To: design team
Subject: kick-off, electrically actuated stainless ball valve, 1 inch

Plant builders want a 1 inch shut-off valve that a controller can open and close in remote pipework. It carries water (sometimes salty), air or oil. We expect to sell 4,000 a year at a middle price: cost matters, but a leaking valve costs the customer more.

**Pipe side**
- Two G1 female ports to ISO 228, 90 mm face to face within 1 mm, with a clear 25 mm bore when open.
- Rated PN 63: 63 bar cold, 95 bar shell test. Fluid from -10 to 110 °C; full pressure is not needed when hot.
- Seats must be renewable without unscrewing the pipe.

**Drive side**
- 24 V DC, at most 1.2 A. Cable entry M25 x 1.5.
- A quarter turn in 5 to 10 s at normal valve load; faster causes water hammer.
- At least three times the valve's own torque in hand. A jammed ball must not damage valve or drive.
- It stops itself at both ends, reports both positions to the controller, and shows its position to a person nearby.
- When power fails it stays where it is. One person can then move it with a 100 mm spanner and no more than 50 N, without opening the housing.
- IP67.

**Between the two**
- Valve and drive must be replaceable separately. The joint is ISO 5211 F04: four M5 on a 42 mm circle, 11 mm square stem.
- We will also sell the drive alone for F05 valves: four M6 on a 50 mm circle, 14 mm square stem.

**Size**
- The pipe carries the whole unit, so no more than 3 kg, and no more than 250 mm from lowest to highest point.

Processes and suppliers are open.

The designer's answer:

### What the pressure and the jam ask for

Two load cases matter most. The first is a shut valve at 63 bar. With the seat touching the ball on a mean diameter of about 30 mm, the ball is pushed with 707 mm² × 6.3 MPa = 4.5 kN. On PTFE that gives an estimated valve torque of 10 Nm, still to be tested. Three times that is 30 Nm, so I rate the drive at 40 Nm.

The second is a jam, when the drive pushes with all it has. That torque must be limited on purpose.

### A valve that opens sideways

A body with a screwed-in insert has fewer joints, but its seats come out only through the port, so the pipe must come off. I choose three pieces: a centre body between two end caps, held by four M8 tie bolts. Take three bolts out and the body swings aside on a lug round the fourth.

At 95 bar the pressure inside the 48 mm joint pulls with 1,810 mm² × 9.5 MPa = 17.2 kN, or 4.3 kN a bolt. On 36.6 mm² that is 117 MPa, before preload. The body's waist is 2.75 mm thick: 9.5 × 22.25 / 2.75 = 77 MPa of hoop stress. The rim round the gasket is 2.3 mm, and would see 99 MPa if pressure got past the gasket.

Salty water decides for 316 in body, caps, ball and stem. The stem is turned from cold-drawn bar with at least 350 MPa tensile yield, because annealed bar would give way in a jam. At this volume the body and caps are investment cast, then machined on the sealing faces and threads.

The 41 mm ball floats between two PTFE seats. Bearings above and below it would lower the torque, but 10 Nm does not justify them. The stem's 6 mm tang sits in a slot that lies along the pipe when shut, so the ball can move onto the downstream seat. A 3 mm hole vents the body cavity into the bore.

### A stem that cannot blow out

The stem goes in from inside, and its 22 mm collar bears on a PTFE thrust washer. An FKM O-ring, squeezed 20%, and three PTFE packing rings seal it. Two disc springs follow the packing as it creeps. Nut and lock cap end 0.2 mm below the mounting face, so any F04 drive with a flat foot and an 11 mm square fits on top. The price is that the packing can be tightened only with the drive off.

### Getting 40 Nm from a small motor

A catalogue 37 mm gear motor gives 1.6 Nm at 85 rpm idle. A gearhead driving the valve directly would put 30 Nm through its 6 mm shaft: 16 × 30,000 / (π × 6³) = 707 MPa. So the last reduction must be mine.

A worm would hold position by itself. At 40% efficiency and the ratio I need, though, 30 Nm takes 30 / (38.3 × 0.4) = 2.0 Nm from the motor, which is too much. I use spur gears: 51/17, 46/12 and 40/12, together 38.3 to 1. A quarter turn is 9.6 motor turns, which takes 7.5 s at about 77 rpm under load and 6.8 s at idle.

The last gear needs only part of a circle, so it is a sector. At 40 Nm its teeth carry 40 / 0.025 = 1,600 N. The 12-tooth pinion sees about 1,600 / (14.6 × 1.25 × 0.25) = 350 MPa at the tooth root, and the next stage about the same. That calls for case-hardened 16MnCr5. The wheels are separate from their pinions, because a hob needs room to run out, and sit on hexagons with retaining compound.

The sector's straight edges meet two cast posts about 4° past each end. These are the stops if a switch fails.

### Stopping, reporting and limiting

Four cams on an extension of the output shaft work four microswitches. Two stop the motor and two report, tripping 3° before the ends. Each cam has its own set screw, so each switch is set by itself. The motor bridge on the board is to hold the current to 1 A, which I estimate limits the output to 43 Nm. A red indicator on the same shaft turns behind the windows of a yellow shell under a clear dome. Its two flat faces, which fill the windows when the valve is open, carry white labels that read OPEN.

### Moving it by hand

A spanner straight on the output would need 10 Nm / 0.1 m = 100 N, twice the limit. On the fast shaft, 12.8 to 1 away, it needs 0.8 Nm, or 8 N before friction, and 3.2 turns.

The motor's gearhead must be uncoupled first, or the hand drives it backwards. A lever under the housing swings through 100°, and its cross pin rides a cast ramp that draws a sliding idler 5 mm down. The fast wheel is 4 mm thick, so 1 mm of air remains. When the lever returns, teeth may butt. The idler then waits on its own light spring, and pointed tooth ends let it slip in.

### Housing and joint to the valve

At 4,000 a year a die-cast aluminium base and cover pay for their tools, and bring posts, ramp, bosses and cable well with them. They need draft, even walls and a powder coat masked at the fits. A 4 mm laser-cut steel plate, dowelled to the base, holds the motor and the upper bearings.

The foot has M5 threads for F04 and M6 for F05, set 45° apart. The output socket is a 14 mm double square, which takes a square stem in either position. A sleeve brings it down to the 11 mm stem. Studs hang from the foot through the valve's pad, and their nuts go on from the side.

### Bought parts

Gear motor, switches, cable gland, bronze bushes, O-rings, disc springs and fasteners are catalogue items.

### Order of assembly

1. Stem up from inside, then packing, springs, nut and lock cap.
2. Ball along its slot, then seats, gaskets, caps and tie bolts. Test the valve alone.
3. Bushes, override, output shaft and gears into the base, then the plate with its motor.
4. Cams, switches, board and labelled indicator. Set the cams, then fit the cover with the manual shaft already in it.
5. Drive onto valve, nuts on from the side, under the pad.

### Check against the brief

- **Ports:** met. G1; 90 mm face to face becomes 89.6 mm once the bolts close the 0.2 mm squeeze at each cap.
- **Clear bore:** not shown yet. The caps are bored 25 mm and the ball 25.8 mm. Play in the couplings can leave the ball about 1° off, which would cover 15.8 × sin 1° = 0.3 mm at the mouths of a 25 mm bore; the extra 0.4 mm all round allows asin(0.4 / 15.8) = 1.4°. Seat friction makes the ball trail the drive by this play, so the 0.5° by which the travel switches trip past the ends makes up part of it. The motor's run-on carries the ball further: it must be worked out, and the cams set to suit.
- **PN 63, 95 bar shell:** hoop stress is under half the 205 MPa or so at which cast 316 yields. The bolts' preload, which bends the caps' 7 mm ears, must be worked out before the test. When shut, the ball's slot cuts into the seat's contact band and leaves 1.4 mm of its 3.4 mm width there. Tightness at that spot needs the closest look.
- **-10 to 110 °C:** to be tested, including heat reaching the drive. When shut, the vent doesn't reach the pipe: how trapped liquid escapes as it warms must be worked out. Hot salty water can crack 316, so the buyer must say how salty and hot it gets.
- **Seats in line:** to be tested. The caps reach 1.7 mm into the body on each side, so the pipe must spread 3.4 mm.
- **Current:** rated 26 W / 24 V = 1.08 A, under the 1.2 A allowed. The bridge's circuit isn't in the model yet: how closely it holds 1 A, and what the board itself draws, are still to be settled; the surge at switch-on is to be tested.
- **Stroke:** 7.5 s by calculation; to be tested.
- **Torque in hand:** four times the estimated valve torque; to be tested.
- **Jam:** missed by hand, not shown by motor. At the motor's 43 Nm the root of the stem's tang sees 43,000 / (0.275 × 22 × 6²) = 197 MPa in shear and the 11 mm square 155 MPa; annealed 316 yields near 120 in shear. The cold-drawn bar, about 200 in shear, leaves no margin for an estimated torque, let alone the rotor's shock: the current limit must come down or the tang grow thicker, and then be tested. By hand, 50 N on the spanner can put up to 64 Nm on a jammed ball, too much for either bar. The manual shaft needs a slipping clutch set to 2.5 Nm, which gives 2.5 × 12.8 = 32 Nm at the stem, within what cold-drawn bar holds; it costs extra parts and room under the cover, where the board's edge, 7.6 mm from the shaft's axis, allows only 15 mm across. Its friction parts, how they keep their setting and whether they fit must still be worked out.
- **End stops, signals:** stops met, by switches 0.5° and posts about 4° past each end. Signals missed: they come 3° early, so a jam in the last 3° still reports the end position. The board must wait for the travel switch as well.
- **Indicator:** met. The windows show a round red face when shut and a flat one when open. Both in red would look too alike, so the flat ones have their white labels.
- **Holding without power:** relies on friction in seats and gears; to be tested.
- **Hand force:** 8 N before friction, and 25 N where the clutch is to slip: met. The dome blocks at least 50° of the spanner's swing, so it must be reset on each turn.
- **IP67:** the drive's O-rings are squeezed 15 to 23%; to be tested.
- **M25 entry, F04 and F05, separate replacement:** met.
- **Mass and height:** met, 2.7 of 3 kg before the clutch, and 226 of 250 mm.
- **Price:** not costed; parts, tools and assembly must be before release.

The model doesn't have the slipping clutch yet.

design.py (build123d, millimetres) builds the pieces and their assembly, and ends with product, the parts list, where each made piece names the folder of its shop programs. Its other words: bodies: what moves as one, the first standing still; joins: how the copies of a body hold; joints: a tree, each at 0 in the pose drawn; after: joints that move first; stops: copies that meet at the end of a range; couples: gears, screws, belts and cables; followers: pushed along until they touch; springs: their two ends; order: each copy with the way it comes from, and how far; show: about six seconds of the product at work; stands: false if it is held, hung or bolted down; mounted: what a wall, door or bench holds; along: threaded on before the wire is fixed; yearly: how many are made in a year; spec: the ratings, loads, sizes and flows of such a product; harnesses: wires and cables with their ends, holds and runs, cut to length; fills: oil, gas, sand, potting or vacuum in a vessel, not drawn. Part 1 of 2:

FILE: design.py
"""Three-piece stainless ball valve G1 with a 24 V quarter-turn actuator, drawn closed."""
from functools import cache
from math import acos, asin, atan2, cos, degrees, dist, pi, radians, sin, sqrt, tan

from build123d import *

CUT, KEEP = Mode.SUBTRACT, Mode.INTERSECT
RUN, TIGHT, BOND, END_PLAY = 0.04, 0.03, 0.06, 0.2  # off a journal; on a pressed seat; for retaining compound; along a shaft
PLAY, LEAD_IN, LEAD_ANGLE = 0.05, 1, 30  # in each coupling from socket to ball; the cone that leads an O-ring into its bore
DRAFT = 1.5

# Valve: x along the pipe, heights from its axis
PORT_X, BORE = 45, 25
G1, G1_PITCH, G1_DEPTH, G1_RELIEF, HEX_AF = 33.25, 2.309, 19, 4.15, 41  # ISO 228 G1 port
BODY_X, BAND_X, BAND_R, WAIST_R = 18.5, 12.5, 26.3, 25
FLANGE_T, FACE_H, EAR_R, TIE, TIE_HOLE = 7, 1, 8, 23, 9
PANEL, LUG_T, LUG_R = (20.5, 51, 15), 4, 8.5
NECK_D, STEP_D, STEP_Z, PAD, PAD_T, PAD_Z, PAD_NOTCH, DRAIN_TOP = 27, 31, 35, 54, 7, 50, (18, 2), 44.8
F04, F05, RECESS_D, RECESS_DEPTH, SQUARE = 42, 50, 30, 3, 11  # ISO 5211 F04 and F05
BALL_D, BALL_BORE, BALL_X, SLOT_Z, VENT_D = 41, 25.8, 15.8, 14.6, 3  # bored wider than the caps, for play in the couplings
CAVITY_D, SPIGOT_D, SPIGOT_X, GASKET_D, GASKET_T = 44.5, 48, 17, (45, 47.9), 1.5
SEAT_X, SEAT_LIP = 12, 13.2
SQUEEZE = 0.2  # the tie bolts close this gap between cap and body and squeeze seats and gaskets
STEM_D, STEM_PITCH, TANG_Z, TANG_W = 16, 1, 15, 6
SQUARE_D, SQUARE_Z, STEM_TOP = 14.7, 48.8, 58.5  # the drive end is plain, and lets the nut pass
COLLAR_D, COLLAR_Z, THRUST_Z, THRUST_T = 22, 20.7, 23, 1
STEM_GROOVE, STEM_SEAL = (13.7, 26, 28), (13.5, 1.5)  # diameter, from, to; the ring's bore and cord
PACK_D, PACK_Z, PACK_T, PACK_RINGS = 20, 29.5, 2, 3
DISC_Z, DISC_D, DISC_H, NUT_AF, NUT_H = 41.8, 24, 1.2, 20, 5  # the discs are 1.55 high when free
WELL_Z = 40.5
WELLS = ((RECESS_D, 46), (DISC_D + 1, WELL_Z), (PACK_D, PACK_Z))  # diameter and floor of the steps in the neck
LOCK_T, LOCK_W, LOCK_TAB, LOCK_PLATE = 0.6, 9, 4, (19, 17)
STUD_L, STUD_IN = 25, 10  # the actuator's M5 studs, and how far they go into its foot
AXIS_Z, FLANGE_X, SLOT_W = TIE + EAR_R, BODY_X + FACE_H + FLANGE_T, TANG_W + PLAY
GLAND_RING_Z, NUT_Z = PACK_Z + PACK_RINGS * PACK_T, DISC_Z + 2 * DISC_H
TIES = [(y, z) for y in (-TIE, TIE) for z in (TIE, -TIE)]

# Actuator: turned 45 degrees on the pad, heights from the pad, origin on the output axis
TURNED, CENTRE = 45, (19, 0)
ARM_R, FOOT_BOSS_R, BOWL_Z, FLOOR_Z, RIM_Z, SEAM_Z = 34.5, 6, 15.5, 18, 41, 49.5
BOWL_R, RIM_R, ROOM_R = 44.9, 48.2, 42.7
LIP_R, LIP_H, SEAL_W, SEAL_H = 44.5, 6, 2.1, 1.15  # spigot, and the step for a 1.5 cord
EAR_CIRCLE, EAR_D, EAR_TOP, SKIRT_Z = 54, 10.6, 63, 58
COVER_R, ROOF_Z, WALL, COLLAR_R, COLLAR_TOP = 47.2, 120.5, 2.7, 21, 123
ENTRY_Z, ENTRY_D, ENTRY_Y, ENTRY_THREAD, ENTRY_TAP, ENTRY_DEPTH = 31, 30, 57.5, 25, 10, 18.5  # cable entry
WELL, WELL_WALL = (13, 31, 2.9), (9, 33.5, 0.6)  # the cable's well and the foot of its wall: from x, to x, distance from the gears
LABEL_Z, LABEL_H, LABEL_W = 19.7, 18, 53
DOME_D, DOME_PITCH, DOME_H, DOME_WALL, LEDGE_Z, LEDGE_D, LEDGE_T = 36, 1.5, 22, 2, 113.8, 27, 2
SHELL_D, SHELL_FOOT, SHELL_WALL, SHELL_TOP, WINDOW_W = 30.6, (34, 1.2), 1.4, 142.7, 18
PEG_D, PEG_R = 2, 15.6  # keys the shell
FLAG_D, FLAG_W, FLAG_Z, FLAG_TOP, FLAG_WALL = 25, 20.5, 122, 138, 1.8  # FLAG_W: across the two faces for open
FLAG_LEAN, MARK = 3, (13, 12, 0.15)  # lean of these two faces; width, height and thickness of their labels
STUB_BOSS_D, STUB_BOSS_Z, STUB_BOSS_TOP, STUB_D, STUB_AF, STUB_TOP = 13.5, 112, 123.5, 8, 7, 131
LEVER_D, LEVER_Z, LEVER_ARM, LEVER_END, LEVER_WAY, LEVER_KINK, LEVER_BEND = 6, 11, 20, 12, 240, 30, 12

# Gear train: module, teeth, shift, underside, top. All of it
SECTOR, SLOW_PINION = (1.25, 40, -0.3, 19.5, 34.1), (1.25, 12, 0.3, 19.2, 34.7)
SLOW_WHEEL, FAST_PINION = (0.8, 46, -0.3, 34.7, 43.7), (0.8, 12, 0.3, 34.2, 44.5)
FAST_WHEEL, IDLER, MOTOR_PINION = (0.7, 51, 0, 44.5, 48.5), (0.7, 21, 0, 44.5, 48.5), (0.7, 17, 0, 39, 49.5)  # the idler never leaves the motor pinion
BACKLASH, SECTOR_ARC, SECTOR_HUB, POINT, TRAVEL, OVERRUN = 0.06, 166, 28, 1, 90, 4  # POINT: depth of the roofs on sliding teeth
SECTOR_AF, SLOW_AF, FAST_AF, DRIVE_AF, DRIVE_Z = 19, 10, 7, 5, (55.5, 62.5)  # hexagon seats
OUT_D, OUT_Z, OUT_NECK, OUT_SEAL_D = 24, 0.5, 16, 26.4
SOCKET, SOCKET_Z, PILOT_D, PILOT_Z, ADAPTER_H = 14, 16.5, 14.5, 19, 16.3  # deep enough for an F05 stem
BUSHES = {"main": (OUT_D, 28, 12, 0, 0), "top": (12, 14, 5, 20, 1), "slow": (8, 10, 7.5, 15, 1),
          "small": (6, 8, 4, 12, 1), "cover": (8, 10, 8, 0, 0), "idler": (6, 8, 4, 0, 0)}  # bore, outside, length, flange and its thickness
MAIN_SEAT_Z, SLOW_SEAT_Z, FAST_SEAT_Z, COVER_SEAT_Z = SECTOR[3] - BUSHES["main"][2], 10, 27, 121.8  # ends of the bush bores
PLATE_Z, PLATE_T, PLATE_R, POST_R, POST_D, DOWEL_D = 50, 4, 42, 37, 9.6, 4
MOTOR_D, MOTOR_HEAD, MOTOR_CAN, MOTOR_L, MOTOR_PILOT, MOTOR_CIRCLE = 37, 26.5, 35, 57, 12, 28
MOTOR_SHAFT, MOTOR_FLAT, MOTOR_WAY, TAG_R = 6, 2.5, 147, 11
RELEASE_D, RELEASE_HUB, GUIDE_D, GUIDE_TOP, RELEASE_GROOVE = 8, (12, 6.5, 15), 12.4, 27, (5.5, 24, 26)
DROP, SWING, PIN_D, RAMP_R, STOP_D, IDLER_PIN, IDLER_LAG = 5, 100, 3, (6.8, 11), 6, BUSHES["idler"][0], 4.5
RAMP = ((-12, 0), (4, 0), (18, 1.4), (37, 2.8), (56, 4.2), (76, DROP + 0.6), (81, DROP + 0.6), (91, DROP), (SWING + 12, DROP))  # angle, drop
SPRINGS = {"release": (1.4, 16.5, 3, 24.5, 15.3), "idler": (0.7, 9.8, 2.5, 14, 8.4),
           "manual": (0.9, 10.6, 4, 21.5, 13)}  # wire, outside, active coils, free and fitted length
SPRING_Z, SPRING_L, SINK_D, PINION_POINT, STUB_LIFT = 18.5, SPRINGS["release"][4], 8, 1.2, 5.5
CAM_SHAFT_D, CAM_SPIGOT, CAM_FLATS, CAM_FLATS_H = 8, (6, 10), 6, 4
CAM_R, CAM_DRAFT, CAM_WAY, LOBE_X, LOBE_R, CAM_SCREW = 8, 1, 30, 7, 4, (3, 4)  # the lobe lifts 3
CAM_LEADS, SWITCH_TRIP = (3, -0.5), 14.5  # degrees before each end at which signal and travel switch trip; roller's top from the holes then
SWITCH_T, SWITCH_AT, SWITCH_HOLES, SWITCH_HINGE, SWITCH_ARM, ROLLER_R = 6.4, (24.4, 6.5), 9.5, (-8.4, 8), 15, 2.4
CAM_LIFT, SPACER_H, BOARD_T, BOARD_R, BOARD_EDGE = 0.5, 35, 1.6, 40.5, 29.5
SPACERS, EARTH = [(-11, 19.5), (47, 22), (-7, -18.5)], (36, 34)
PLATE_TOP, SHOULDER_Z = PLATE_Z + PLATE_T, PLATE_Z - 1 - END_PLAY
CAM_Z, CAM_H, BOARD_Z, MOTOR_TOP = PLATE_TOP + CAM_LIFT, SWITCH_T, PLATE_TOP + SPACER_H, PLATE_TOP + MOTOR_L
FAST_BOSS_Z, CLIP_Z, STUB_SPRING_Z = FAST_PINION[3] - END_PLAY - 1, STUB_BOSS_TOP + 0.5, STUB_BOSS_Z - SPRINGS["manual"][4]
SPRING_CLIP_Z, IDLER_CLIP_Z, RELEASE_END = SPRING_Z + SPRING_L + 1.6, IDLER[4], SPRING_Z + SPRING_L - GUIDE_TOP


def polar(r, angle, at=(0, 0)):
    return at[0] + r * cos(radians(angle)), at[1] + r * sin(radians(angle))


def bearing(a, b):
    return degrees(atan2(b[1] - a[1], b[0] - a[0]))


def slope(angle):
    return tan(radians(angle))


def centres(a, b):
    return a[0] * (a[1] + b[1]) / 2


def tip_d(gear):
    return gear[0] * (gear[1] + 2 + 2 * gear[2])


def corners(af):
    """The diameter that is turned for a hexagon."""
    return round(af * 1.14, 1)


SLOW = polar(centres(SECTOR, SLOW_PINION), 23)
FAST = polar(centres(SLOW_WHEEL, FAST_PINION), -61, SLOW)
RELEASE = polar(centres(FAST_WHEEL, IDLER), 245.5, FAST)
MOTOR = polar(centres(IDLER, MOTOR_PINION), MOTOR_WAY, RELEASE)
RATIO = SECTOR[1] / SLOW_PINION[1] * SLOW_WHEEL[1] / FAST_PINION[1] * FAST_WHEEL[1] / MOTOR_PINION[1]
EARS = [polar(EAR_CIRCLE, a, CENTRE) for a in range(45, 360, 90)]
F04_HOLES = [polar(F04 / 2, a) for a in range(0, 360, 90)]
F05_HOLES = [polar(F05 / 2, a) for a in range(45, 360, 90)]
PLATE_SCREWS = [polar(POST_R, a, CENTRE) for a in (20, 162.7, -162.7)]  # the last two posts stop the sector
DOWELS = [polar(POST_R, a, CENTRE) for a in (120, 240)]
MOTOR_SCREWS = [polar(MOTOR_CIRCLE / 2, MOTOR_WAY + a, MOTOR) for a in range(45, 360, 90)]
SWITCH_PLACE = Rot(0, 0, CAM_WAY) * Pos(*SWITCH_AT)
SWITCH_SCREWS = [tuple((SWITCH_PLACE * Pos(0, s * SWITCH_HOLES / 2)).position)[:2] for s in (-1, 1)]
PIN_WAY = LEVER_WAY + 90


def upright(at=(0, 0), angle=0, z=0):
    return Plane((*at, z), x_dir=polar(1, angle), z_dir=polar(1, angle - 90))


def rod(d, z0, z1, *places, mode=Mode.ADD, draft=0):
    """A cylinder along z at each place; with draft, d holds at z1 and grows toward z0."""
    ends = [d / 2 + abs(z1 - z0) * slope(draft), d / 2][::1 if z1 > z0 else -1]
    with Locations(*[(*p, (z0 + z1) / 2) for p in places or [(0, 0)]]):
        Cone(*ends, abs(z1 - z0), mode=mode) if draft else Cylinder(d / 2, abs(z1 - z0), mode=mode)


def spin(points, at=(0, 0), mode=Mode.ADD, rounds=()):
    """Revolves an outline of (r, z) about an upright axis; rounds: (corner's number, radius)."""
    with BuildSketch(upright(at)) as outline:
        Polygon(*points, align=None)
        for corner, radius in rounds:
            fillet(outline.vertices().sort_by_distance((*points[corner], 0))[0], radius)
    revolve(outline.sketch, Axis((*at, 0), (0, 0, 1)), mode=mode)


def drafted(sketch, z0, z1, angle=DRAFT, mode=Mode.ADD):
    """Extrudes a sketch up or down from z0, where it is full size, to z1."""
    block = extrude(sketch, abs(z1 - z0), (0, 0, 1), taper=angle, mode=Mode.PRIVATE)
    add(Pos(0, 0, z0) * (block if z1 > z0 else block.mirror(Plane.XY)), mode=mode)


def steps(start, *lengths, edge=0.4, tip=0.4):
    """The outline (r, z) of a shaft from (diameter, end) pairs, chamfered by edge below and by tip above."""
    points = [p for (d, end), z in zip(lengths, [start, *(e for _, e in lengths)]) for p in ((d / 2, z), (d / 2, end))]
    (r0, z0), (r1, z1) = points[0], points[-1]
    return [(0, z0), (r0 - edge, z0), (r0, z0 + edge), *points[1:-1], (r1, z1 - tip), (r1 - tip, z1), (0, z1)]


def flats(af, z0, z1, sides=6, size=40):
    """Cuts a hexagon or square on a shaft."""
    with BuildSketch(Plane.XY.offset(z0)) as waste:
        Circle(size)
        RegularPolygon(af / 2, sides, major_radius=False, rotation=45 * (sides == 4), mode=CUT)
    extrude(waste.sketch, z1 - z0, mode=CUT)


def socket(af, z0, z1):
    with BuildSketch(Plane.XY.offset(z0)) as hole:
        RegularPolygon(af / 2, 6, major_radius=False)
    extrude(hole.sketch, z1 - z0, mode=CUT)


def teeth(gear, z=0):
    """Cuts 20 degree involute teeth into a blank that stands on z; a tooth lies on +x."""
    m, n, shift, z0, z1 = gear
    base, root, tip = m * n / 2 * cos(radians(20)), tip_d(gear) / 2 - 2.25 * m, tip_d(gear) / 2
    involute = lambda r: tan(a := acos(min(base / r, 1))) - a
    half = lambda r: degrees((pi / 2 + 2 * shift * slope(20) - BACKLASH / m) / n + involute(m * n / 2) - involute(r))
    form = max(base, root + 0.4 * m)
    with BuildSketch(Plane.XY.offset(z)) as gaps:
        with BuildSketch(mode=Mode.PRIVATE) as gap:
            with BuildLine():
                for side in (1, -1):
                    flank = [polar(r, side * (180 / n - half(r))) for r in (root + 0.2 * m, form, (form + tip) / 2, tip + 0.1)]
                    Line(flank[:2])
                    ThreePointArc(flank[1:])
                    Line(flank[3], (tip + m, 0))
                ThreePointArc(flank[0], (root, 0), (flank[0][0], -flank[0][1]))
            make_face()
        with PolarLocations(0, n, 180 / n):
            add(gap.sketch)
    extrude(gaps.sketch, z1 - z0, mode=CUT)


def lead_in(d, z, length, *places, mode=CUT):
    """The cone at the lower mouth, at z, of a bore that takes an O-ring"""
    rod(d, z, z + length, *places, mode=mode, draft=LEAD_ANGLE)


def make_ring(bore, outside, height):
    with BuildPart() as ring:
        rod(outside, 0, height)
        rod(bore, 0, height, mode=CUT)
    return ring.part


# ---- Valve ----
PAD_HOLES = [(polar(circle / 2, a), d) for circle, d in ((F04, 6), (F05, 7)) for a in range(45, 360, 90)]


def body_form():
    with BuildPart() as body:
        with BuildSketch():
            half = [(BODY_X, 0), (BODY_X, BAND_R), (BAND_X, BAND_R), (BAND_X - 1.5, WAIST_R)]
            Polygon(*half, *[(-x, r) for x, r in half[::-1]], align=None)
        revolve(axis=Axis.X)
        Box(*PANEL)  # marking panels
        spin([(0, 12), (NECK_D / 2 + 2, 12), (NECK_D / 2 + 1.5, WAIST_R - 1), (NECK_D / 2, BAND_R + 2), (NECK_D / 2, STEP_Z - 2), (STEP_D / 2, STEP_Z),
              (STEP_D / 2, PAD_Z - PAD_T), (0, PAD_Z - PAD_T)], rounds=[(2, 5), (3, 5), (4, 2), (5, 1)])
        with BuildSketch(Plane.YZ):  # the lug keeps the body on one tie bolt
            with Locations(TIES[0]):
                Circle(LUG_R)
            Polygon((0, 0), (0, TIE + LUG_R), polar(LUG_R, 90, TIES[0]), polar(LUG_R, 225, TIES[0]), (-12, 0), align=None)
        extrude(amount=LUG_T / 2, both=True)
        with BuildSketch(Plane.XY.offset(PAD_Z)):
            RectangleRounded(PAD, PAD, 2.5)
            with GridLocations(0, PAD, 1, 2):
                Rectangle(PAD_NOTCH[0], 2 * PAD_NOTCH[1], mode=CUT)
        extrude(amount=-PAD_T)
        for at, d in PAD_HOLES:
            rod(d, PAD_Z - PAD_T, PAD_Z, at, mode=CUT)
        with Locations((-4, -PAD / 2, WELL_Z)):  # drains the stem's well from its floor
            Box(5, PAD - PACK_D - 0.6, DRAIN_TOP - WELL_Z, align=(Align.CENTER, Align.CENTER, Align.MIN), mode=CUT)
    return body.part


def make_valve_body():
    form = body_form()
    with BuildPart() as body:
        add(form)
        with BuildSketch(Plane.YZ):
            Circle(CAVITY_D / 2)
            with Locations(TIES[0]):
                Circle(TIE_HOLE / 2)
        extrude(amount=BODY_X, both=True, mode=CUT)
        with BuildSketch(Plane.YZ.offset(SPIGOT_X - GASKET_T), Plane.YZ.rotated((0, 0, 180)).offset(SPIGOT_X - GASKET_T)):
            Circle(SPIGOT_D / 2)
        extrude(amount=BODY_X, mode=CUT)
        rod(COLLAR_D + 0.4, 0, THRUST_Z + THRUST_T, mode=CUT)
        for d, floor in ((STEM_D + 0.1, 0), *WELLS):
            rod(d, floor, PAD_Z, mode=CUT)
        lead_in(STEM_D + 0.1, THRUST_Z + THRUST_T, LEAD_IN)
    return body.part


def cap_form():
    """Its axis is z, counted from the middle of the valve."""
    with BuildPart() as cap:
        with BuildSketch(Plane.XY.offset(BODY_X + FACE_H)):
            Circle(BAND_R)
            with PolarLocations(0, 4, 45):
                ear = (TIE * sqrt(2), 0)
                Polygon((0, 0), polar(BAND_R - 1, -36), polar(EAR_R, -58, ear), polar(EAR_R, 58, ear), polar(BAND_R - 1, 36), align=None)
            with Locations(TIES):
                Circle(EAR_R)
        extrude(amount=FLANGE_T)
        fillet(cap.edges().group_by(Axis.Z)[-1], 1)
        with BuildSketch(Plane.XY.offset(FLANGE_X)):
            RegularPolygon(HEX_AF / 2, 6, major_radius=False, rotation=30)
        extrude(amount=PORT_X - FLANGE_X)
        fillet(cap.faces().filter_by(Plane.XY).group_by(Axis.Z)[1][0].inner_wires().edges(), 0.8)
        rod(2 * BAND_R, BODY_X + SQUEEZE, BODY_X + FACE_H)
        rod(TIE_HOLE, BODY_X, FLANGE_X, *TIES, mode=CUT)
    return cap.part


PORT = [(G1 / 2 + 0.7, PORT_X), (G1 / 2, PORT_X - 0.7), (G1 / 2, PORT_X - G1_DEPTH), (G1 / 2 + 0.2, PORT_X - G1_DEPTH),
        (G1 / 2 + 0.2, PORT_X - G1_DEPTH - G1_RELIEF), (BORE / 2, PORT_X - G1_DEPTH - G1_RELIEF), (BORE / 2, SPIGOT_X)]
HEX_CHAMFER = [(HEX_AF / 2, PORT_X), (HEX_AF / 2 + 4, PORT_X - 4 * slope(30))]


def make_end_cap():
    form = cap_form()
    with BuildPart() as cap:
        add(form)
        rod(SPIGOT_D - 0.1, SPIGOT_X, BODY_X + SQUEEZE)
        spin([(0, PORT_X), *PORT, (0, SPIGOT_X)], mode=CUT)
        spin([*HEX_CHAMFER, (HEX_CHAMFER[1][0], PORT_X)], mode=CUT)
    return cap.part


def make_ball():
    """Its bore is z; the slot looks along +y."""
    with BuildPart() as ball:
        Sphere(BALL_D / 2)
        Box(BALL_D + 2, BALL_D + 2, 2 * BALL_X, mode=KEEP)
        rod(BALL_BORE, -BALL_X, BALL_X, mode=CUT)
        with Locations((0, SLOT_Z + 5, 0)):
            Box(BALL_D, 10, SLOT_W, mode=CUT)
        with Locations((0, SLOT_Z, 0)):  # vents the body's cavity into the bore
            Cylinder(VENT_D / 2, 10, rotation=(90, 0, 0), mode=CUT)
    return ball.part


def make_seat():
    with BuildPart() as seat:
        rod(CAVITY_D - 0.1, SEAT_X, SPIGOT_X)
        rod(2 * SEAT_LIP, SEAT_X, SPIGOT_X, mode=CUT)
        Sphere(BALL_D / 2, mode=CUT)
    return seat.part


def make_body_gasket():
    return make_ring(*GASKET_D, GASKET_T)


def make_thrust_washer():
    return make_ring(STEM_D + 0.1, COLLAR_D + 0.2, THRUST_T)


def make_packing_ring():
    return make_ring(STEM_D, PACK_D, PACK_T)


def make_gland_ring():
    return make_ring(STEM_D + 0.2, PACK_D - 0.1, DISC_Z - GLAND_RING_Z)


STEM = [(0, TANG_Z), (COLLAR_D / 2, TANG_Z), (COLLAR_D / 2, THRUST_Z), (STEM_D / 2, THRUST_Z), (STEM_D / 2, SQUARE_Z - (STEM_D - SQUARE_D) / 2),
        *steps(SQUARE_Z, (SQUARE_D, STEM_TOP), edge=0)[2:]]


def groove(d, z0, z1):
    spin([(d / 2, z0), (d, z0), (d, z1), (d / 2, z1)], mode=CUT)


def make_stem():
    with BuildPart() as stem:
        spin(STEM)
        groove(*STEM_GROOVE)
        flats(SQUARE, SQUARE_Z, STEM_TOP, 4)
        with Locations(*[(0, s * (TANG_W / 2 + 5), (TANG_Z + COLLAR_Z) / 2) for s in (1, -1)]):
            Box(COLLAR_D, 10, COLLAR_Z - TANG_Z, mode=CUT)
    return stem.part


def make_lock_cap():
    """Keyed to the stem's square; its tabs lie beside the nut's flats."""
    with BuildPart() as cap:
        with BuildSketch(Plane.YZ):
            for grow, mode in ((LOCK_T, Mode.ADD), (0, CUT)):
                with Locations((0, -LOCK_TAB)):
                    RectangleRounded(NUT_AF + 2 * (LOCK_T + grow), 2 * (LOCK_TAB + grow), LOCK_T + grow, mode=mode)
            split(bisect_by=Plane.XZ.offset(LOCK_TAB), keep=Keep.BOTTOM)
        extrude(amount=LOCK_W / 2, both=True)
        with BuildSketch():
            RectangleRounded(*LOCK_PLATE, 2)
        extrude(amount=LOCK_T)
        Box(SQUARE + 0.2, SQUARE + 0.2, 2, mode=CUT)
    return cap.part


def make_adapter():
    with BuildPart() as adapter:
        with BuildSketch():
            RectangleRounded(SOCKET, SOCKET, 1)
            Rectangle(SQUARE + PLAY, SQUARE + PLAY, mode=CUT)
        extrude(amount=ADAPTER_H)
    return adapter.part


# ---- Housing ----
def bowl_r(z):
    return BOWL_R + (z - BOWL_Z) * slope(DRAFT)


def ears(wall_r, z):
    """The four screw lugs, from the seam to z, blended into the wall."""
    with BuildSketch(Pos(*CENTRE)) as lugs:
        Circle(wall_r)
        with PolarLocations(EAR_CIRCLE - 6, 4, 45):
            SlotCenterToCenter(12, EAR_D)
        fillet(lugs.vertices().filter_by(lambda v: Vector(v).length < wall_r + 1 and abs(v.Y) > 1), 3)
    drafted(lugs.sketch, SEAM_Z, z)


def well_outline(x0, x1, gap):
    """All the room that the sector and the slow wheel leave behind the cable entry"""
    with BuildSketch() as outline:
        Polygon((x0, 20), (x1, 20), (x1, ENTRY_Y), polar(40, bearing(CENTRE, DOWELS[0]), (x0, 20)), align=None)
        for at, gear in (((0, 0), SECTOR), (SLOW, SLOW_WHEEL)):
            with Locations(at):
                Circle(tip_d(gear) / 2 + gap, mode=CUT)
        fillet(outline.vertices(), 2.5)
    return outline.sketch


@cache
def base_room():
    """The gear chamber, round its posts and bosses. All of it"""
    top, well, wall = SEAM_Z + LIP_H, well_outline(*WELL), well_outline(*WELL_WALL)
    with BuildPart() as room:
        spin([(0, FLOOR_Z), (ROOM_R - 1, FLOOR_Z), (ROOM_R, top), (0, top)], CENTRE, rounds=[(1, 1)])
        with BuildSketch(mode=Mode.PRIVATE) as posts:
            for at in PLATE_SCREWS + DOWELS:
                with Locations(Location(polar(5, bearing(CENTRE, at), at), bearing(CENTRE, at))):
                    SlotCenterToCenter(10, POST_D)
        drafted(posts.sketch, BOWL_Z, PLATE_Z, 1.2, CUT)
        drafted(wall, BOWL_Z, PLATE_Z - 1, 1.2, CUT)
        rod(13, BOWL_Z, FAST_BOSS_Z, FAST, mode=CUT, draft=3)
        rod(SPRINGS["release"][1] + 3, BOWL_Z, SPRING_Z, RELEASE, mode=CUT, draft=5)
        rod(GUIDE_D, SPRING_Z, GUIDE_TOP, RELEASE, mode=CUT, draft=3)
        with BuildPart():
            drafted(well, PLATE_Z - 1, FLOOR_Z + 1, 1.2)
            spin([(0, FLOOR_Z), (ROOM_R - 1, FLOOR_Z), (ROOM_R, top), (0, top)], CENTRE, KEEP)
    return room.part


@cache
def base_form():
    room, rest = base_room(), LEVER_Z + PIN_D / 2
    with BuildPart() as base:
        with BuildSketch(mode=Mode.PRIVATE) as foot:
            with PolarLocations(0, 4, 45):
                Polygon((0, 0), (15, -16), (ARM_R, -3), (ARM_R, 3), (15, 16), align=None)
            with Locations(F04_HOLES):
                Circle(FOOT_BOSS_R)
            fillet(foot.vertices(), 2)
        drafted(foot.sketch, FLOOR_Z, 0)
        spin([(BOWL_R - 6, FLOOR_Z), (BOWL_R + 9, BOWL_Z - 2), (BOWL_R + 9, FLOOR_Z)], CENTRE, CUT)
        spin([(0, BOWL_Z), (BOWL_R, BOWL_Z), (bowl_r(RIM_Z - 1), RIM_Z - 1), (RIM_R - 0.4, RIM_Z), (RIM_R, SEAM_Z), (LIP_R, SEAM_Z),
              (LIP_R, SEAM_Z + LIP_H), (0, SEAM_Z + LIP_H)], CENTRE, rounds=[(1, 4), (2, 1), (3, 1)])
        ears(RIM_R - 0.5, RIM_Z + 0.8)
        with Locations((CENTRE[0], ENTRY_Y - 10, ENTRY_Z)):
            Cone(ENTRY_D / 2 + 20 * slope(DRAFT), ENTRY_D / 2, 20, rotation=(-90, 0, 0))
        with BuildSketch(mode=Mode.PRIVATE) as boss:
            SlotCenterPoint(Vector(SLOW) * 0.84, SLOW, 16)
        drafted(boss.sketch, BOWL_Z, SLOW_SEAT_Z - 3, 3)
        for angle, drop in RAMP:  # draws the lever down; its start and its crest are the two detents
            with BuildSketch(upright(RELEASE, PIN_WAY + angle)):
                lean = (FLOOR_Z - 1 - rest + drop) * slope(3)
                Polygon((RAMP_R[0], rest - drop), (RAMP_R[1], rest - drop), (RAMP_R[1] + lean, FLOOR_Z - 1), (RAMP_R[0] - lean, FLOOR_Z - 1), align=None)
        loft(ruled=True)
        for turn, side, r, z in ((0, -1, 10.8, LEVER_Z), (SWING, 1, 14.2, LEVER_Z - DROP)):  # the lever's two stops
            angle = LEVER_WAY + turn + side * degrees(asin((LEVER_D + STOP_D + 0.3) / 2 / r))
            rod(STOP_D, BOWL_Z + 2, z - 2, polar(r, angle, RELEASE), draft=3)
        add(room, mode=CUT)
        rod(5, 0, BOWL_Z - 1, *[polar(20.5, a + s * 21) for a in range(45, 360, 90) for s in (1, -1)], mode=CUT, draft=2.5)  # cored
        lead_in(RELEASE_D - 0.8, BOWL_Z, 2 * LEAD_IN, RELEASE)
        rod(7.5, BOWL_Z - 1, FAST_SEAT_Z - 3, FAST, mode=CUT, draft=4)
    return base.part


def blind(d, depth, z, way, *places):
    """Holes from the face z, upward (way 1) or downward (-1), that end in a drill's point."""
    for at in places:
        spin([(0, z), (d / 2, z), (d / 2, z + way * depth), (0, z + way * (depth + d / 2 * slope(20)))], at, CUT)


FOOT_TAP, POST_TAP = 11.5, 10  # depth of thread


def tapped(d, pitch, depth, z, way, *places):
    rod(d, z, z + way * depth, *places, mode=CUT)
    blind(d - pitch, depth + 3 * pitch, z, way, *places)


def make_base():
    form = base_form()
    with BuildPart() as base:
        add(form)
        rod(RECESS_D, 0, RECESS_DEPTH, mode=CUT)
        rod(OUT_D + 0.4, 0, FLOOR_Z, mode=CUT)
        rod(OUT_SEAL_D, MAIN_SEAT_Z - SEAL_W, FLOOR_Z, mode=CUT)
        rod(BUSHES["main"][1], MAIN_SEAT_Z, FLOOR_Z, mode=CUT)  # the bush is pressed home on this shoulder, and closes the seal's groove
        rod(BUSHES["slow"][1], SLOW_SEAT_Z, FLOOR_Z, SLOW, mode=CUT)
        rod(BUSHES["small"][1], FAST_SEAT_Z, FAST_BOSS_Z, FAST, mode=CUT)
        rod(RELEASE_D, BOWL_Z, GUIDE_TOP, RELEASE, mode=CUT)
        tapped(5, 0.8, FOOT_TAP, 0, 1, *F04_HOLES)
        tapped(6, 1, FOOT_TAP, 0, 1, *F05_HOLES)
        tapped(4, 0.7, POST_TAP, PLATE_Z, -1, *PLATE_SCREWS)
        blind(DOWEL_D, POST_TAP, PLATE_Z, -1, *DOWELS)
        rod(5, RIM_Z, SEAM_Z, *EARS, mode=CUT)
        for d, depth in ((ENTRY_THREAD, ENTRY_TAP), (ENTRY_THREAD - 1.5, ENTRY_DEPTH)):
            with BuildSketch(Plane.XZ.offset(-ENTRY_Y)):
                with Locations((CENTRE[0], ENTRY_Z)):
                    Circle(d / 2)
            extrude(amount=depth, mode=CUT)
    return base.part


@cache
def cover_room():
    top = ROOF_Z - WALL
    with BuildPart() as room:
        spin([(0, SEAM_Z), (LIP_R - 0.1, SEAM_Z), (LIP_R - 0.1 - (top - SEAM_Z) * slope(1.3), top), (0, top)], CENTRE, rounds=[(2, 1.5)])
        rod(2 * COLLAR_R - 2, top, LEDGE_Z - LEDGE_T, mode=CUT, draft=4)
        rod(STUB_BOSS_D + 1, top, STUB_BOSS_Z, FAST, mode=CUT, draft=4)
        lead_in(BUSHES["cover"][1] - 0.8, STUB_BOSS_Z, 2 * LEAD_IN, FAST, mode=Mode.ADD)
    return room.part


@cache
def cover_form():
    room = cover_room()
    with BuildPart() as cover:
        spin([(0, SEAM_Z), (RIM_R, SEAM_Z), (RIM_R - 0.3, SKIRT_Z), (COVER_R, SKIRT_Z + 0.7), (COVER_R - 1.5, ROOF_Z), (0, ROOF_Z)],
             CENTRE, rounds=[(4, 2.5)])
        ears(COVER_R - 0.1, EAR_TOP)
        rod(2 * COLLAR_R - 0.4, ROOF_Z, COLLAR_TOP, draft=4)
        rod(STUB_BOSS_D - 1, ROOF_Z, STUB_BOSS_TOP, FAST, draft=8)
        add(room, mode=CUT)
    return cover.part


DOME_TAP = COLLAR_TOP - LEDGE_Z - 2.5


def make_cover():
    form = cover_form()
    with BuildPart() as cover:
        add(form)
        rod(2 * LIP_R + 0.2, SEAM_Z, SEAM_Z + LIP_H + 0.5, CENTRE, mode=CUT)
        rod(2 * (LIP_R + SEAL_W), SEAM_Z, SEAM_Z + SEAL_H, CENTRE, mode=CUT)
        rod(5.5, SEAM_Z, EAR_TOP, *EARS, mode=CUT)
        for d, depth in ((DOME_D + 2 * SEAL_W - 0.2, SEAL_H), (DOME_D, DOME_TAP), (DOME_D - DOME_PITCH, COLLAR_TOP - LEDGE_Z), (LEDGE_D, 15)):
            rod(d, COLLAR_TOP - depth, COLLAR_TOP, mode=CUT)
        rod(PEG_D + 0.2, LEDGE_Z - LEDGE_T, LEDGE_Z, (PEG_R, 0), mode=CUT)
        rod(STUB_D + 0.2, STUB_BOSS_Z, STUB_BOSS_TOP, FAST, mode=CUT)
        rod(BUSHES["cover"][1], STUB_BOSS_Z, COVER_SEAT_Z, FAST, mode=CUT)
    return cover.part


# ---- Gear train ----
PLATE_SEATS = [((0, 0), BUSHES["top"][1]), (SLOW, BUSHES["small"][1]), (FAST, BUSHES["small"][1]), (RELEASE, IDLER_PIN),
               (MOTOR, MOTOR_PILOT + 0.03), *[(at, DOWEL_D) for at in DOWELS]]
PLATE_HOLES = [(at, 4.5) for at in PLATE_SCREWS]
PLATE_TAPS = [(EARTH, 4), *[(at, 3) for at in SPACERS], *[(at, 2) for at in SWITCH_SCREWS]]


def plate_outline():
    well = well_outline(*WELL)
    with BuildSketch() as outline:
        with Locations(CENTRE):
            Circle(PLATE_R)
        add(well, mode=CUT)
        fillet(outline.vertices().sort_by(Axis.Y)[-2:], 2)
    return outline.sketch


def make_gear_plate():
    outline = plate_outline()
    with BuildPart() as plate:
        extrude(outline, PLATE_T)
        for at, d in PLATE_SEATS + PLATE_HOLES + PLATE_TAPS:
            rod(d, 0, PLATE_T, at, mode=CUT)
        with Locations(Plane.XY.reverse()), Locations(*[(x, -y) for x, y in MOTOR_SCREWS]):
            CounterSinkHole(1.7, 3.4, counter_sink_angle=90)
    return plate.part


OUTPUT_SHAFT = steps(OUT_Z, (OUT_D - RUN, SECTOR[3]), (corners(SECTOR_AF), SECTOR[4]), (OUT_NECK, SHOULDER_Z), (BUSHES["top"][0] - RUN, CAM_Z), edge=0.8)
STAR = [polar((SOCKET + PLAY) / 2 / cos(radians(22.5 if k % 2 else 45)), 22.5 * k) for k in range(16)]


def make_output_shaft():
    with BuildPart() as shaft:
        spin(OUTPUT_SHAFT)
        flats(SECTOR_AF - BOND, *SECTOR[3:])
        with BuildSketch():
            Polygon(*STAR, align=None)  # ISO 5211 double square 14
        extrude(amount=SOCKET_Z, mode=CUT)
        blind(PILOT_D, PILOT_Z, 0, 1, (0, 0))
        blind(CAM_SPIGOT[0], CAM_SPIGOT[1] + 2, CAM_Z, -1, (0, 0))
    return shaft.part


def sector_outline():
    with BuildSketch() as outline:
        Circle(tip_d(SECTOR) / 2)
        Polygon((0, 0), *[polar(60, a) for a in (SECTOR_ARC / 2, 135, 225, -SECTOR_ARC / 2)], align=None, mode=CUT)
        Circle(SECTOR_HUB / 2)
        fillet(outline.vertices().filter_by(lambda v: abs(Vector(v).length - SECTOR_HUB / 2) < 0.01 and v.X > 0), 3)
    return outline.sketch


def make_sector_gear():
    outline = sector_outline()
    with BuildPart() as sector:
        extrude(outline, SECTOR[4] - SECTOR[3])
        teeth(SECTOR)
        socket(SECTOR_AF, 0, SECTOR[4] - SECTOR[3])
    return sector.part


SLOW_SHAFT = steps(SLOW_SEAT_Z + 2, (BUSHES["slow"][0] - RUN, SLOW_PINION[3]), (tip_d(SLOW_PINION), SLOW_PINION[4]), (corners(SLOW_AF), SLOW_WHEEL[4]),
                   (8, SHOULDER_Z), (BUSHES["small"][0] - RUN, PLATE_TOP))
FAST_SHAFT = steps(FAST_SEAT_Z + 2, (BUSHES["small"][0] - RUN, FAST_PINION[3]), (tip_d(FAST_PINION), FAST_PINION[4]), (corners(FAST_AF), SHOULDER_Z),
                   (BUSHES["small"][0] - RUN, DRIVE_Z[1]), tip=PINION_POINT)


def make_slow_pinion():
    with BuildPart() as pinion:
        spin(SLOW_SHAFT)
        teeth(SLOW_PINION, SLOW_PINION[3])
        flats(SLOW_AF - BOND, *SLOW_WHEEL[3:])
    return pinion.part


def make_fast_pinion():
    with BuildPart() as pinion:
        spin(FAST_SHAFT)
        teeth(FAST_PINION, FAST_PINION[3])
        flats(FAST_AF - BOND, FAST_WHEEL[3], SHOULDER_Z)
        flats(DRIVE_AF, *DRIVE_Z)
    return pinion.part


def wheel(gear, af=0, bore=0):
    with BuildPart() as part:
        rod(tip_d(gear), 0, gear[4] - gear[3])
        teeth(gear)
        if af:
            socket(af, 0, gear[4] - gear[3])
        if bore:
            rod(bore, 0, gear[4] - gear[3], mode=CUT)
    return part.part


def make_slow_wheel():
    return wheel(SLOW_WHEEL, af=SLOW_AF)


def point_r(gear):
    """Where the groove that points the teeth ends in each gap."""
    return tip_d(gear) / 2 - 1.4 * gear[0]


def pointed(blank, gear, z, way):
    """Roofs the teeth at the face z, which looks up (way 1) or down (-1), so that they find their mate's gaps."""
    with BuildPart() as vee:
        with BuildSketch(Plane.YZ.offset(point_r(gear))):
            Polygon((0, z - way * POINT), (POINT, z), (-POINT, z), align=None)
        extrude(amount=2 * gear[0], dir=(1, 0, 0))
        spin([(0, z - way * POINT), (POINT, z), (0, z)], (point_r(gear), 0))
    with BuildPart() as part:
        add(blank)
        with PolarLocations(0, gear[1], 180 / gear[1]):
            add(vee.part, mode=CUT)
    return part.part


def make_fast_wheel():
    return pointed(wheel(FAST_WHEEL, af=FAST_AF), FAST_WHEEL, 0, -1)


def make_idler():
    return pointed(wheel(IDLER, bore=BUSHES["idler"][1]), IDLER, IDLER[4] - IDLER[3], 1)


def d_section(d):
    with BuildSketch() as section:
        Circle(d / 2)
        split(bisect_by=Plane.YZ.offset(MOTOR_FLAT + (d - MOTOR_SHAFT) / 2), keep=Keep.BOTTOM)
    return section.sketch


def make_motor_pinion():
    blank, bore = wheel(MOTOR_PINION), d_section(MOTOR_SHAFT + BOND)
    with BuildPart() as pinion:
        add(blank)
        extrude(bore, MOTOR_PINION[4] - MOTOR_PINION[3], mode=CUT)
    return pinion.part


# ---- Manual override ----
MANUAL_SHAFT = steps(DRIVE_Z[0], (11, STUB_SPRING_Z), (STUB_D + 0.6, STUB_BOSS_Z - STUB_LIFT), (STUB_D - RUN, STUB_TOP))
RELEASE_SHAFT = steps(RELEASE_HUB[1], (RELEASE_HUB[0], RELEASE_HUB[2]), (RELEASE_D - RUN, IDLER[3] - IDLER_LAG), (IDLER_PIN - RUN, PLATE_TOP - 0.5), edge=0.8, tip=0.8)
IDLER_SPRING_Z = IDLER[3] - SPRINGS["idler"][4]  # on the lower clip
RELEASE_GROOVES = [RELEASE_GROOVE, (6, SPRING_CLIP_Z, SPRING_CLIP_Z + 0.75), (5, IDLER_CLIP_Z, IDLER_CLIP_Z + 0.75)]
LEVER_TAIL, STUB_HEX_Z, MANUAL_GROOVE = 5, CLIP_Z + 2, (7.6, CLIP_Z, CLIP_Z + 0.9)  # for a DIN 471 ring


def make_manual_shaft():
    """It stays in the cover. If its socket lands out of phase it rides up against its spring, and drops in when the pinion turns."""
    with BuildPart() as shaft:
        spin(MANUAL_SHAFT)
        groove(*MANUAL_GROOVE)
        flats(STUB_AF, STUB_HEX_Z, STUB_TOP)
        socket(DRIVE_AF + 0.1, DRIVE_Z[0], DRIVE_Z[1] + 0.5)
        blind(DRIVE_AF + 0.1, DRIVE_Z[1] - DRIVE_Z[0] + 3, DRIVE_Z[0], 1, (0, 0))
        spin([(0, DRIVE_Z[0]), (SINK_D / 2, DRIVE_Z[0]), (0, DRIVE_Z[0] + SINK_D / 2)], mode=CUT)
    return shaft.part


def make_release_shaft():
    """The lever goes in along x, the cam pin along y. Shaft and lever always rise fully; an idler that butts waits on its own spring."""
    with BuildPart() as shaft:
        spin(RELEASE_SHAFT)
        for sizes in RELEASE_GROOVES:
            groove(*sizes)
        with Locations((0, 0, LEVER_Z)):
            Cylinder(LEVER_D / 2 + 0.05, 20, rotation=(0, 90, 0), mode=CUT)
            Cylinder(PIN_D / 2, 20, rotation=(90, 0, 0), mode=CUT)
    return shaft.part


def make_lever():
    with BuildPart() as lever:
        with BuildLine() as path:
            arm = Line((-LEVER_TAIL, 0), (LEVER_ARM, 0))
            kink = JernArc(arm @ 1, arm % 1, LEVER_BEND, LEVER_KINK)
            PolarLine(kink @ 1, LEVER_END, LEVER_KINK)
        with BuildSketch(Plane.YZ.offset(-LEVER_TAIL)):
            Circle(LEVER_D / 2)
        sweep(path=path.line)
        chamfer(lever.faces().filter_by(GeomType.PLANE).edges(), 0.4)
        Cylinder(PIN_D / 2 + 0.05, 20, rotation=(90, 0, 0), mode=CUT)
    return lever.part


def spring(kind):
    wire, outside, _, _, length = SPRINGS[kind]
    return make_ring(outside - 2 * wire, outside, length)


def make_release_spring():
    return spring("release")


def make_idler_spring():
    return spring("idler")


def make_manual_spring():
    return spring("manual")


# ---- Cams, indicator and board ----
CAM_SHAFT_TOP, FLAG_TAP = FLAG_TOP - FLAG_WALL, 8
CAM_SHAFT = steps(CAM_Z - CAM_SPIGOT[1], (CAM_SPIGOT[0] + TIGHT, CAM_Z), (CAM_SHAFT_D, CAM_SHAFT_TOP))


def make_cam_shaft():
    with BuildPart() as shaft:
        spin(CAM_SHAFT)
        with Locations(*[(0, s * (CAM_FLATS / 2 + 2), CAM_SHAFT_TOP) for s in (1, -1)]):
            Box(10, 4, 2 * CAM_FLATS_H + 1, mode=CUT)
        tapped(4, 0.7, FLAG_TAP, CAM_SHAFT_TOP, -1, (0, 0))
    return shaft.part


def cam_form():
    """One for each switch, set by itself; they stand on each other and on the output shaft's end."""
    with BuildPart() as cam:
        for x, r in ((0, CAM_R), (LOBE_X, LOBE_R)):
            rod(2 * (r - CAM_H * slope(CAM_DRAFT)), 0, CAM_H, (x, 0), draft=CAM_DRAFT)
        rod(2.6, 0, CAM_H, (LOBE_X + 0.5, 0), mode=CUT, draft=2.3)  # cored
    return cam.part


def make_cam():
    form = cam_form()
    with BuildPart() as cam:
        add(form)
        rod(CAM_SHAFT_D + 0.03, 0, CAM_H, mode=CUT)
        with Locations((-CAM_R, 0, CAM_H / 2)):
            Cylinder(CAM_SCREW[0] / 2, CAM_R * 1.5, rotation=(0, 90, 0), mode=CUT)
    return cam.part


def cup(d, z0, z1, edge, mode=Mode.ADD):
    """A solid thimble with 1 degree of draft, d across at its foot."""
    spin([(0, z0), (d / 2, z0), (d / 2 - (z1 - z0) * slope(1), z1), (0, z1)], mode=mode, rounds=[(2, edge)])


def flag_body(inset, edge):
    cup(FLAG_D - 2 * inset, FLAG_Z, FLAG_TOP - inset, edge)
    with BuildSketch(upright(angle=90, z=FLAG_Z)) as flats:
        Trapezoid(FLAG_W - 2 * inset, FLAG_TOP - FLAG_Z + 1, 90 - FLAG_LEAN, align=(Align.CENTER, Align.MIN))
    extrude(flats.sketch, FLAG_D, both=True, mode=KEEP)


def flag_room():
    with BuildPart() as room:
        flag_body(FLAG_WALL, 1.5)
        rod(CAM_SHAFT_D + 3, CAM_SHAFT_TOP, CAM_SHAFT_TOP - CAM_FLATS_H, mode=CUT, draft=1)
        with BuildSketch(mode=Mode.PRIVATE) as seat:
            Circle(CAM_SHAFT_D / 2 + 0.1)
            Rectangle(10, CAM_FLATS + 0.2, mode=KEEP)
        drafted(seat.sketch, CAM_SHAFT_TOP - CAM_FLATS_H, CAM_SHAFT_TOP, 0.8)
        rod(4.3, CAM_SHAFT_TOP, FLAG_TOP, draft=1)
    return room.part


def make_indicator():
    """Its two round faces fill the shell's windows while the valve is closed; its two flat ones, while it is open."""
    room = flag_room()
    with BuildPart() as flag:
        flag_body(0, 3.3)
        add(room, mode=CUT)
    return flag.part


def shell_room():
    with BuildPart() as room:
        cup(SHELL_D - 2 * SHELL_WALL, LEDGE_Z, SHELL_TOP - SHELL_WALL, 2.6)
    return room.part


def make_shell():
    room = shell_room()
    with BuildPart() as shell:
        cup(SHELL_D, LEDGE_Z, SHELL_TOP, 4)
        rod(SHELL_FOOT[0], LEDGE_Z, LEDGE_Z + SHELL_FOOT[1])
        rod(PEG_D, LEDGE_Z, LEDGE_Z - 2, (PEG_R, 0))
        add(room, mode=CUT)
        with BuildPart(mode=CUT):  # two windows
            with BuildSketch(mode=Mode.PRIVATE) as slot:
                Rectangle(40, WINDOW_W)
            drafted(slot.sketch, COLLAR_TOP + DOME_H, COLLAR_TOP + 1.5, 1)
            rod(SHELL_D - 8, COLLAR_TOP, COLLAR_TOP + DOME_H + 2, mode=CUT, draft=1)
    return shell.part


DOME_Z, DOME_THREAD_Z = LEDGE_Z + SHELL_FOOT[1] + END_PLAY, COLLAR_TOP - DOME_TAP + 0.7


def dome_room():
    with BuildPart() as room:
        cup(DOME_D - 2 * DOME_WALL - 0.2, DOME_Z, COLLAR_TOP + DOME_H - DOME_WALL, 4)
    return room.part


def make_dome():
    room = dome_room()
    with BuildPart() as dome:
        cup(DOME_D, COLLAR_TOP, COLLAR_TOP + DOME_H, 6)
        rod(2 * COLLAR_R, COLLAR_TOP, COLLAR_TOP + DOME_WALL)
        rod(DOME_D, DOME_THREAD_Z, COLLAR_TOP)  # M36 x 1.5
        rod(DOME_D - DOME_PITCH - 0.3, DOME_Z, DOME_THREAD_Z)
        add(room, mode=CUT)
    return dome.part


def board_outline():
    with BuildSketch() as outline:
        with Locations(CENTRE):
            Circle(BOARD_R)
        Polygon((-30, -23), (-3, -23), (-3, -11), (7, -4), (32, -4), (36, 0), (65, 0), (65, BOARD_EDGE), (-30, BOARD_EDGE), align=None, mode=KEEP)
        fillet(outline.vertices(), 2)
        Circle(CAM_SHAFT_D / 2 + 1, mode=CUT)
        with Locations(SPACERS):
            Circle(1.6, mode=CUT)
    return outline.sketch


def make_board():
    outline = board_outline()
    with BuildPart() as board:
        extrude(outline, BOARD_T)
    return board.part


# ---- Bought parts ----
def hexagon(af, z0, z1, edge):
    socket_r = af / 2 / cos(radians(30)) + 0.01
    spin([(0, z0), (af / 2 - 0.01, z0), (socket_r, z0 + edge), (socket_r, z1 - edge), (af / 2 - 0.01, z1), (0, z1)])
    flats(af, z0, z1)


def shank(d, length, top=0):
    spin([(0, -length), (0.38 * d, -length), (d / 2, 0.12 * d - length), (d / 2, top), (0, top)])


def make_bolt(d, length, af, head):
    with BuildPart() as bolt:
        hexagon(af, 0, head, d / 10)
        shank(d, length)
    return bolt.part


def make_nut(d, af, height):
    with BuildPart() as nut:
        hexagon(af, 0, height, d / 10)
        rod(d, 0, height, mode=CUT)
    return nut.part


def make_socket_screw(d, length, head, key):
    with BuildPart() as screw:
        spin([(0, 0), (head / 2, 0), (head / 2, 0.9 * d), (head / 2 - d / 12, d), (0, d)])
        socket(key, 0.45 * d, d)
        shank(d, length)
    return screw.part


def make_pan_screw(d, length, head, height):
    with BuildPart() as screw:
        spin([(0, 0), (head / 2, 0), (head / 2, height), (0, height)], rounds=[(2, 0.55 * height)])
        with Locations((0, 0, height)), PolarLocations(0, 2, angular_range=180):
            Box(d, d / 5, height, mode=CUT)
        shank(d, length)
    return screw.part


def make_button_screw(d, length):
    with BuildPart() as screw:
        spin([(0, 0), (0.95 * d, 0), (0.95 * d, 0.08 * d), (0.86 * d, 0.24 * d), (0.4 * d, 0.55 * d), (0, 0.55 * d)], rounds=[(3, d / 4)])
        socket(2.5, 0.2 * d, d)
        shank(d, length)
    return screw.part


def make_countersunk_screw(d, length):
    with BuildPart() as screw:
        spin([(0, -1.12 * d), (1.12 * d, 0), (0, 0)])
        shank(d, length)
        socket(2, -1.3, 0)
    return screw.part


def make_set_screw(d, length):
    with BuildPart() as screw:
        shank(d, length)
        socket(d / 2, -d / 2, 0)
    return screw.part


def make_dowel(d, length):
    with BuildPart() as dowel:
        spin(steps(0, (d, length), edge=d / 10, tip=d / 10))
    return dowel.part


def make_open_ring(bore, outside, height, gap):
    """A spring washer or a clip, open toward +y."""
    ring = make_ring(bore, outside, height)
    with BuildPart() as part:
        add(ring)
        Box(gap, outside, 2 * height, align=(Align.CENTER, Align.MIN, Align.CENTER), mode=CUT)
    return part.part


def make_o_ring(bore, cord):
    with BuildPart() as ring:
        Torus((bore + cord) / 2, cord / 2)
    return ring.part


def make_disc_spring():
    r = STEM_D / 2 + 0.15
    with BuildPart() as disc:
        spin([(r, 0), (r + 0.9, 0), (DISC_D / 2, DISC_H - 1), (DISC_D / 2, DISC_H), (DISC_D / 2 - 0.9, DISC_H), (r, 1)])
    return disc.part


def make_bush(kind):
    """Its body points down from z = 0; the flange stands above."""
    bore, outside, length, flange, thick = BUSHES[kind]
    with BuildPart() as bush:
        spin(steps(thick - length, (outside, 0), edge=0.25, tip=0)[:-2] + [(0, 0)])
        if flange:
            rod(flange, 0, thick)
        rod(bore, -length, thick, mode=CUT)
    return bush.part


def make_spacer():
    with BuildPart() as spacer:
        hexagon(5.5, 0, SPACER_H, 0.2)
        shank(3, 6)
        rod(3, SPACER_H - 8, SPACER_H, mode=CUT)
    return spacer.part


def make_motor():
    with BuildPart() as motor:
        spin(steps(-2, (MOTOR_PILOT, 0), (MOTOR_D, MOTOR_HEAD), (MOTOR_CAN, MOTOR_L), (10, MOTOR_L + 3)))
        rod(MOTOR_SHAFT + 0.05, -2, 8, mode=CUT)
        rod(3, 0, 6, *[(x - MOTOR[0], y - MOTOR[1]) for x, y in MOTOR_SCREWS], mode=CUT)
        with Locations((0, 0, MOTOR_L)), PolarLocations(TAG_R, 2):  # solder tags
            Box(0.5, 2.8, 6)
    return motor.part

def make_motor_shaft():
    section = d_section(MOTOR_SHAFT)
    with BuildPart() as shaft:
        rod(MOTOR_SHAFT, MOTOR_PINION[4] - PLATE_TOP, 7.9)  # the pinion seats where the flat ends
        extrude(section, MOTOR_PINION[3] - PLATE_TOP)
    return shaft.part


def make_switch():
    """Origin between the mounting holes; the tags COM, NO and NC look along +x."""
    with BuildPart() as switch:
        with BuildSketch():
            with Locations((-2.2, 0)):
                Rectangle(10.2, 19.8)
            with GridLocations(0, SWITCH_HOLES, 1, 2):
                Circle(1.15, mode=CUT)
        extrude(amount=SWITCH_T)
        with Locations(*[(4.6, y, SWITCH_T / 2) for y in (8, 0, -8)]):
            Box(3.6, 0.5, 2)
        for z in (0.4, SWITCH_T - 1.4):  # cheeks of the lever's pivot
            rod(3, z, z + 1, SWITCH_HINGE)
    return switch.part


def make_switch_lever():
    """Origin on its pivot; the roller lies along +x."""
    with BuildPart() as lever:
        with BuildSketch(Plane.XY.offset(1.5)):
            Circle(0.9)
            Rectangle(SWITCH_ARM, 0.5, align=(Align.MIN, Align.CENTER))
            with Locations((SWITCH_ARM, 0)):
                Circle(ROLLER_R)
        extrude(amount=SWITCH_T - 3)
    return lever.part


def make_cable_gland():
    """M25 x 1.5, 30 across flats, its insert still closed; the thread points to -z."""
    with BuildPart() as gland:
        spin([(9, -10), (12.5, -10), (12.5, 0), (16.8, 0), (16.8, 6.5), (16, 7.5), (13, 7.5), (13, 7.9), (16, 7.9), (16.8, 8.9), (16.8, 11), (16, 12.5), (16, 23),
              (13.5, 23), (11, 26.5), (6.5, 26.5), (6.5, 24), (0, 24), (0, 22), (9, 22)], rounds=[(12, 1.2), (14, 3)])
        flats(30, 1.5, 24)
    return gland.part


def make_label():
    low, high = bowl_r(LABEL_Z), bowl_r(LABEL_Z + LABEL_H)
    with BuildPart() as label:
        spin([(low, 0), (low + 0.15, 0), (high + 0.15, LABEL_H), (high, LABEL_H)])
        with BuildSketch(upright(angle=90, z=LABEL_H / 2)):
            RectangleRounded(LABEL_W, LABEL_H - 0.1, 1.5)
        extrude(amount=-RIM_R, mode=KEEP)
    return label.part


def make_open_label():
    """For the indicator's flat faces; its back lies on z = 0."""
    with BuildPart() as label:
        with BuildSketch():
            RectangleRounded(*MARK[:2], 1)
        extrude(amount=MARK[2])
    return label.part


# ---- Places ----
VALVE = Pos(0, 0, AXIS_Z)
ACTUATOR = VALVE * Pos(0, 0, PAD_Z) * Rot(0, 0, TURNED)
ENDS = [VALVE * Rot(0, s * 90, 0) for s in (-1, 1)]  # z points out of each port
ENTRY = ACTUATOR * Pos(CENTRE[0], ENTRY_Y, ENTRY_Z) * Rot(-90, 0, 0)
FLIP = Rot(180, 0, 0)


def on(at=(0, 0), z=0, angle=0):
    return ACTUATOR * Pos(*at, z) * Rot(0, 0, angle)


def meshed(gear, at, mate, mate_at, mate_angle):
    """The angle at which a gear's gap faces its mate's tooth."""
    way = bearing(mate_at, at)
    return way + 180 + ((way - mate_angle) * mate[1] - 180) / gear[1]


SECTOR_ANGLE = -TRAVEL / 2
SLOW_ANGLE = meshed(SLOW_PINION, SLOW, SECTOR, (0, 0), SECTOR_ANGLE)
FAST_ANGLE = meshed(FAST_PINION, FAST, SLOW_WHEEL, SLOW, SLOW_ANGLE)
IDLER_ANGLE = meshed(IDLER, RELEASE, FAST_WHEEL, FAST, FAST_ANGLE)
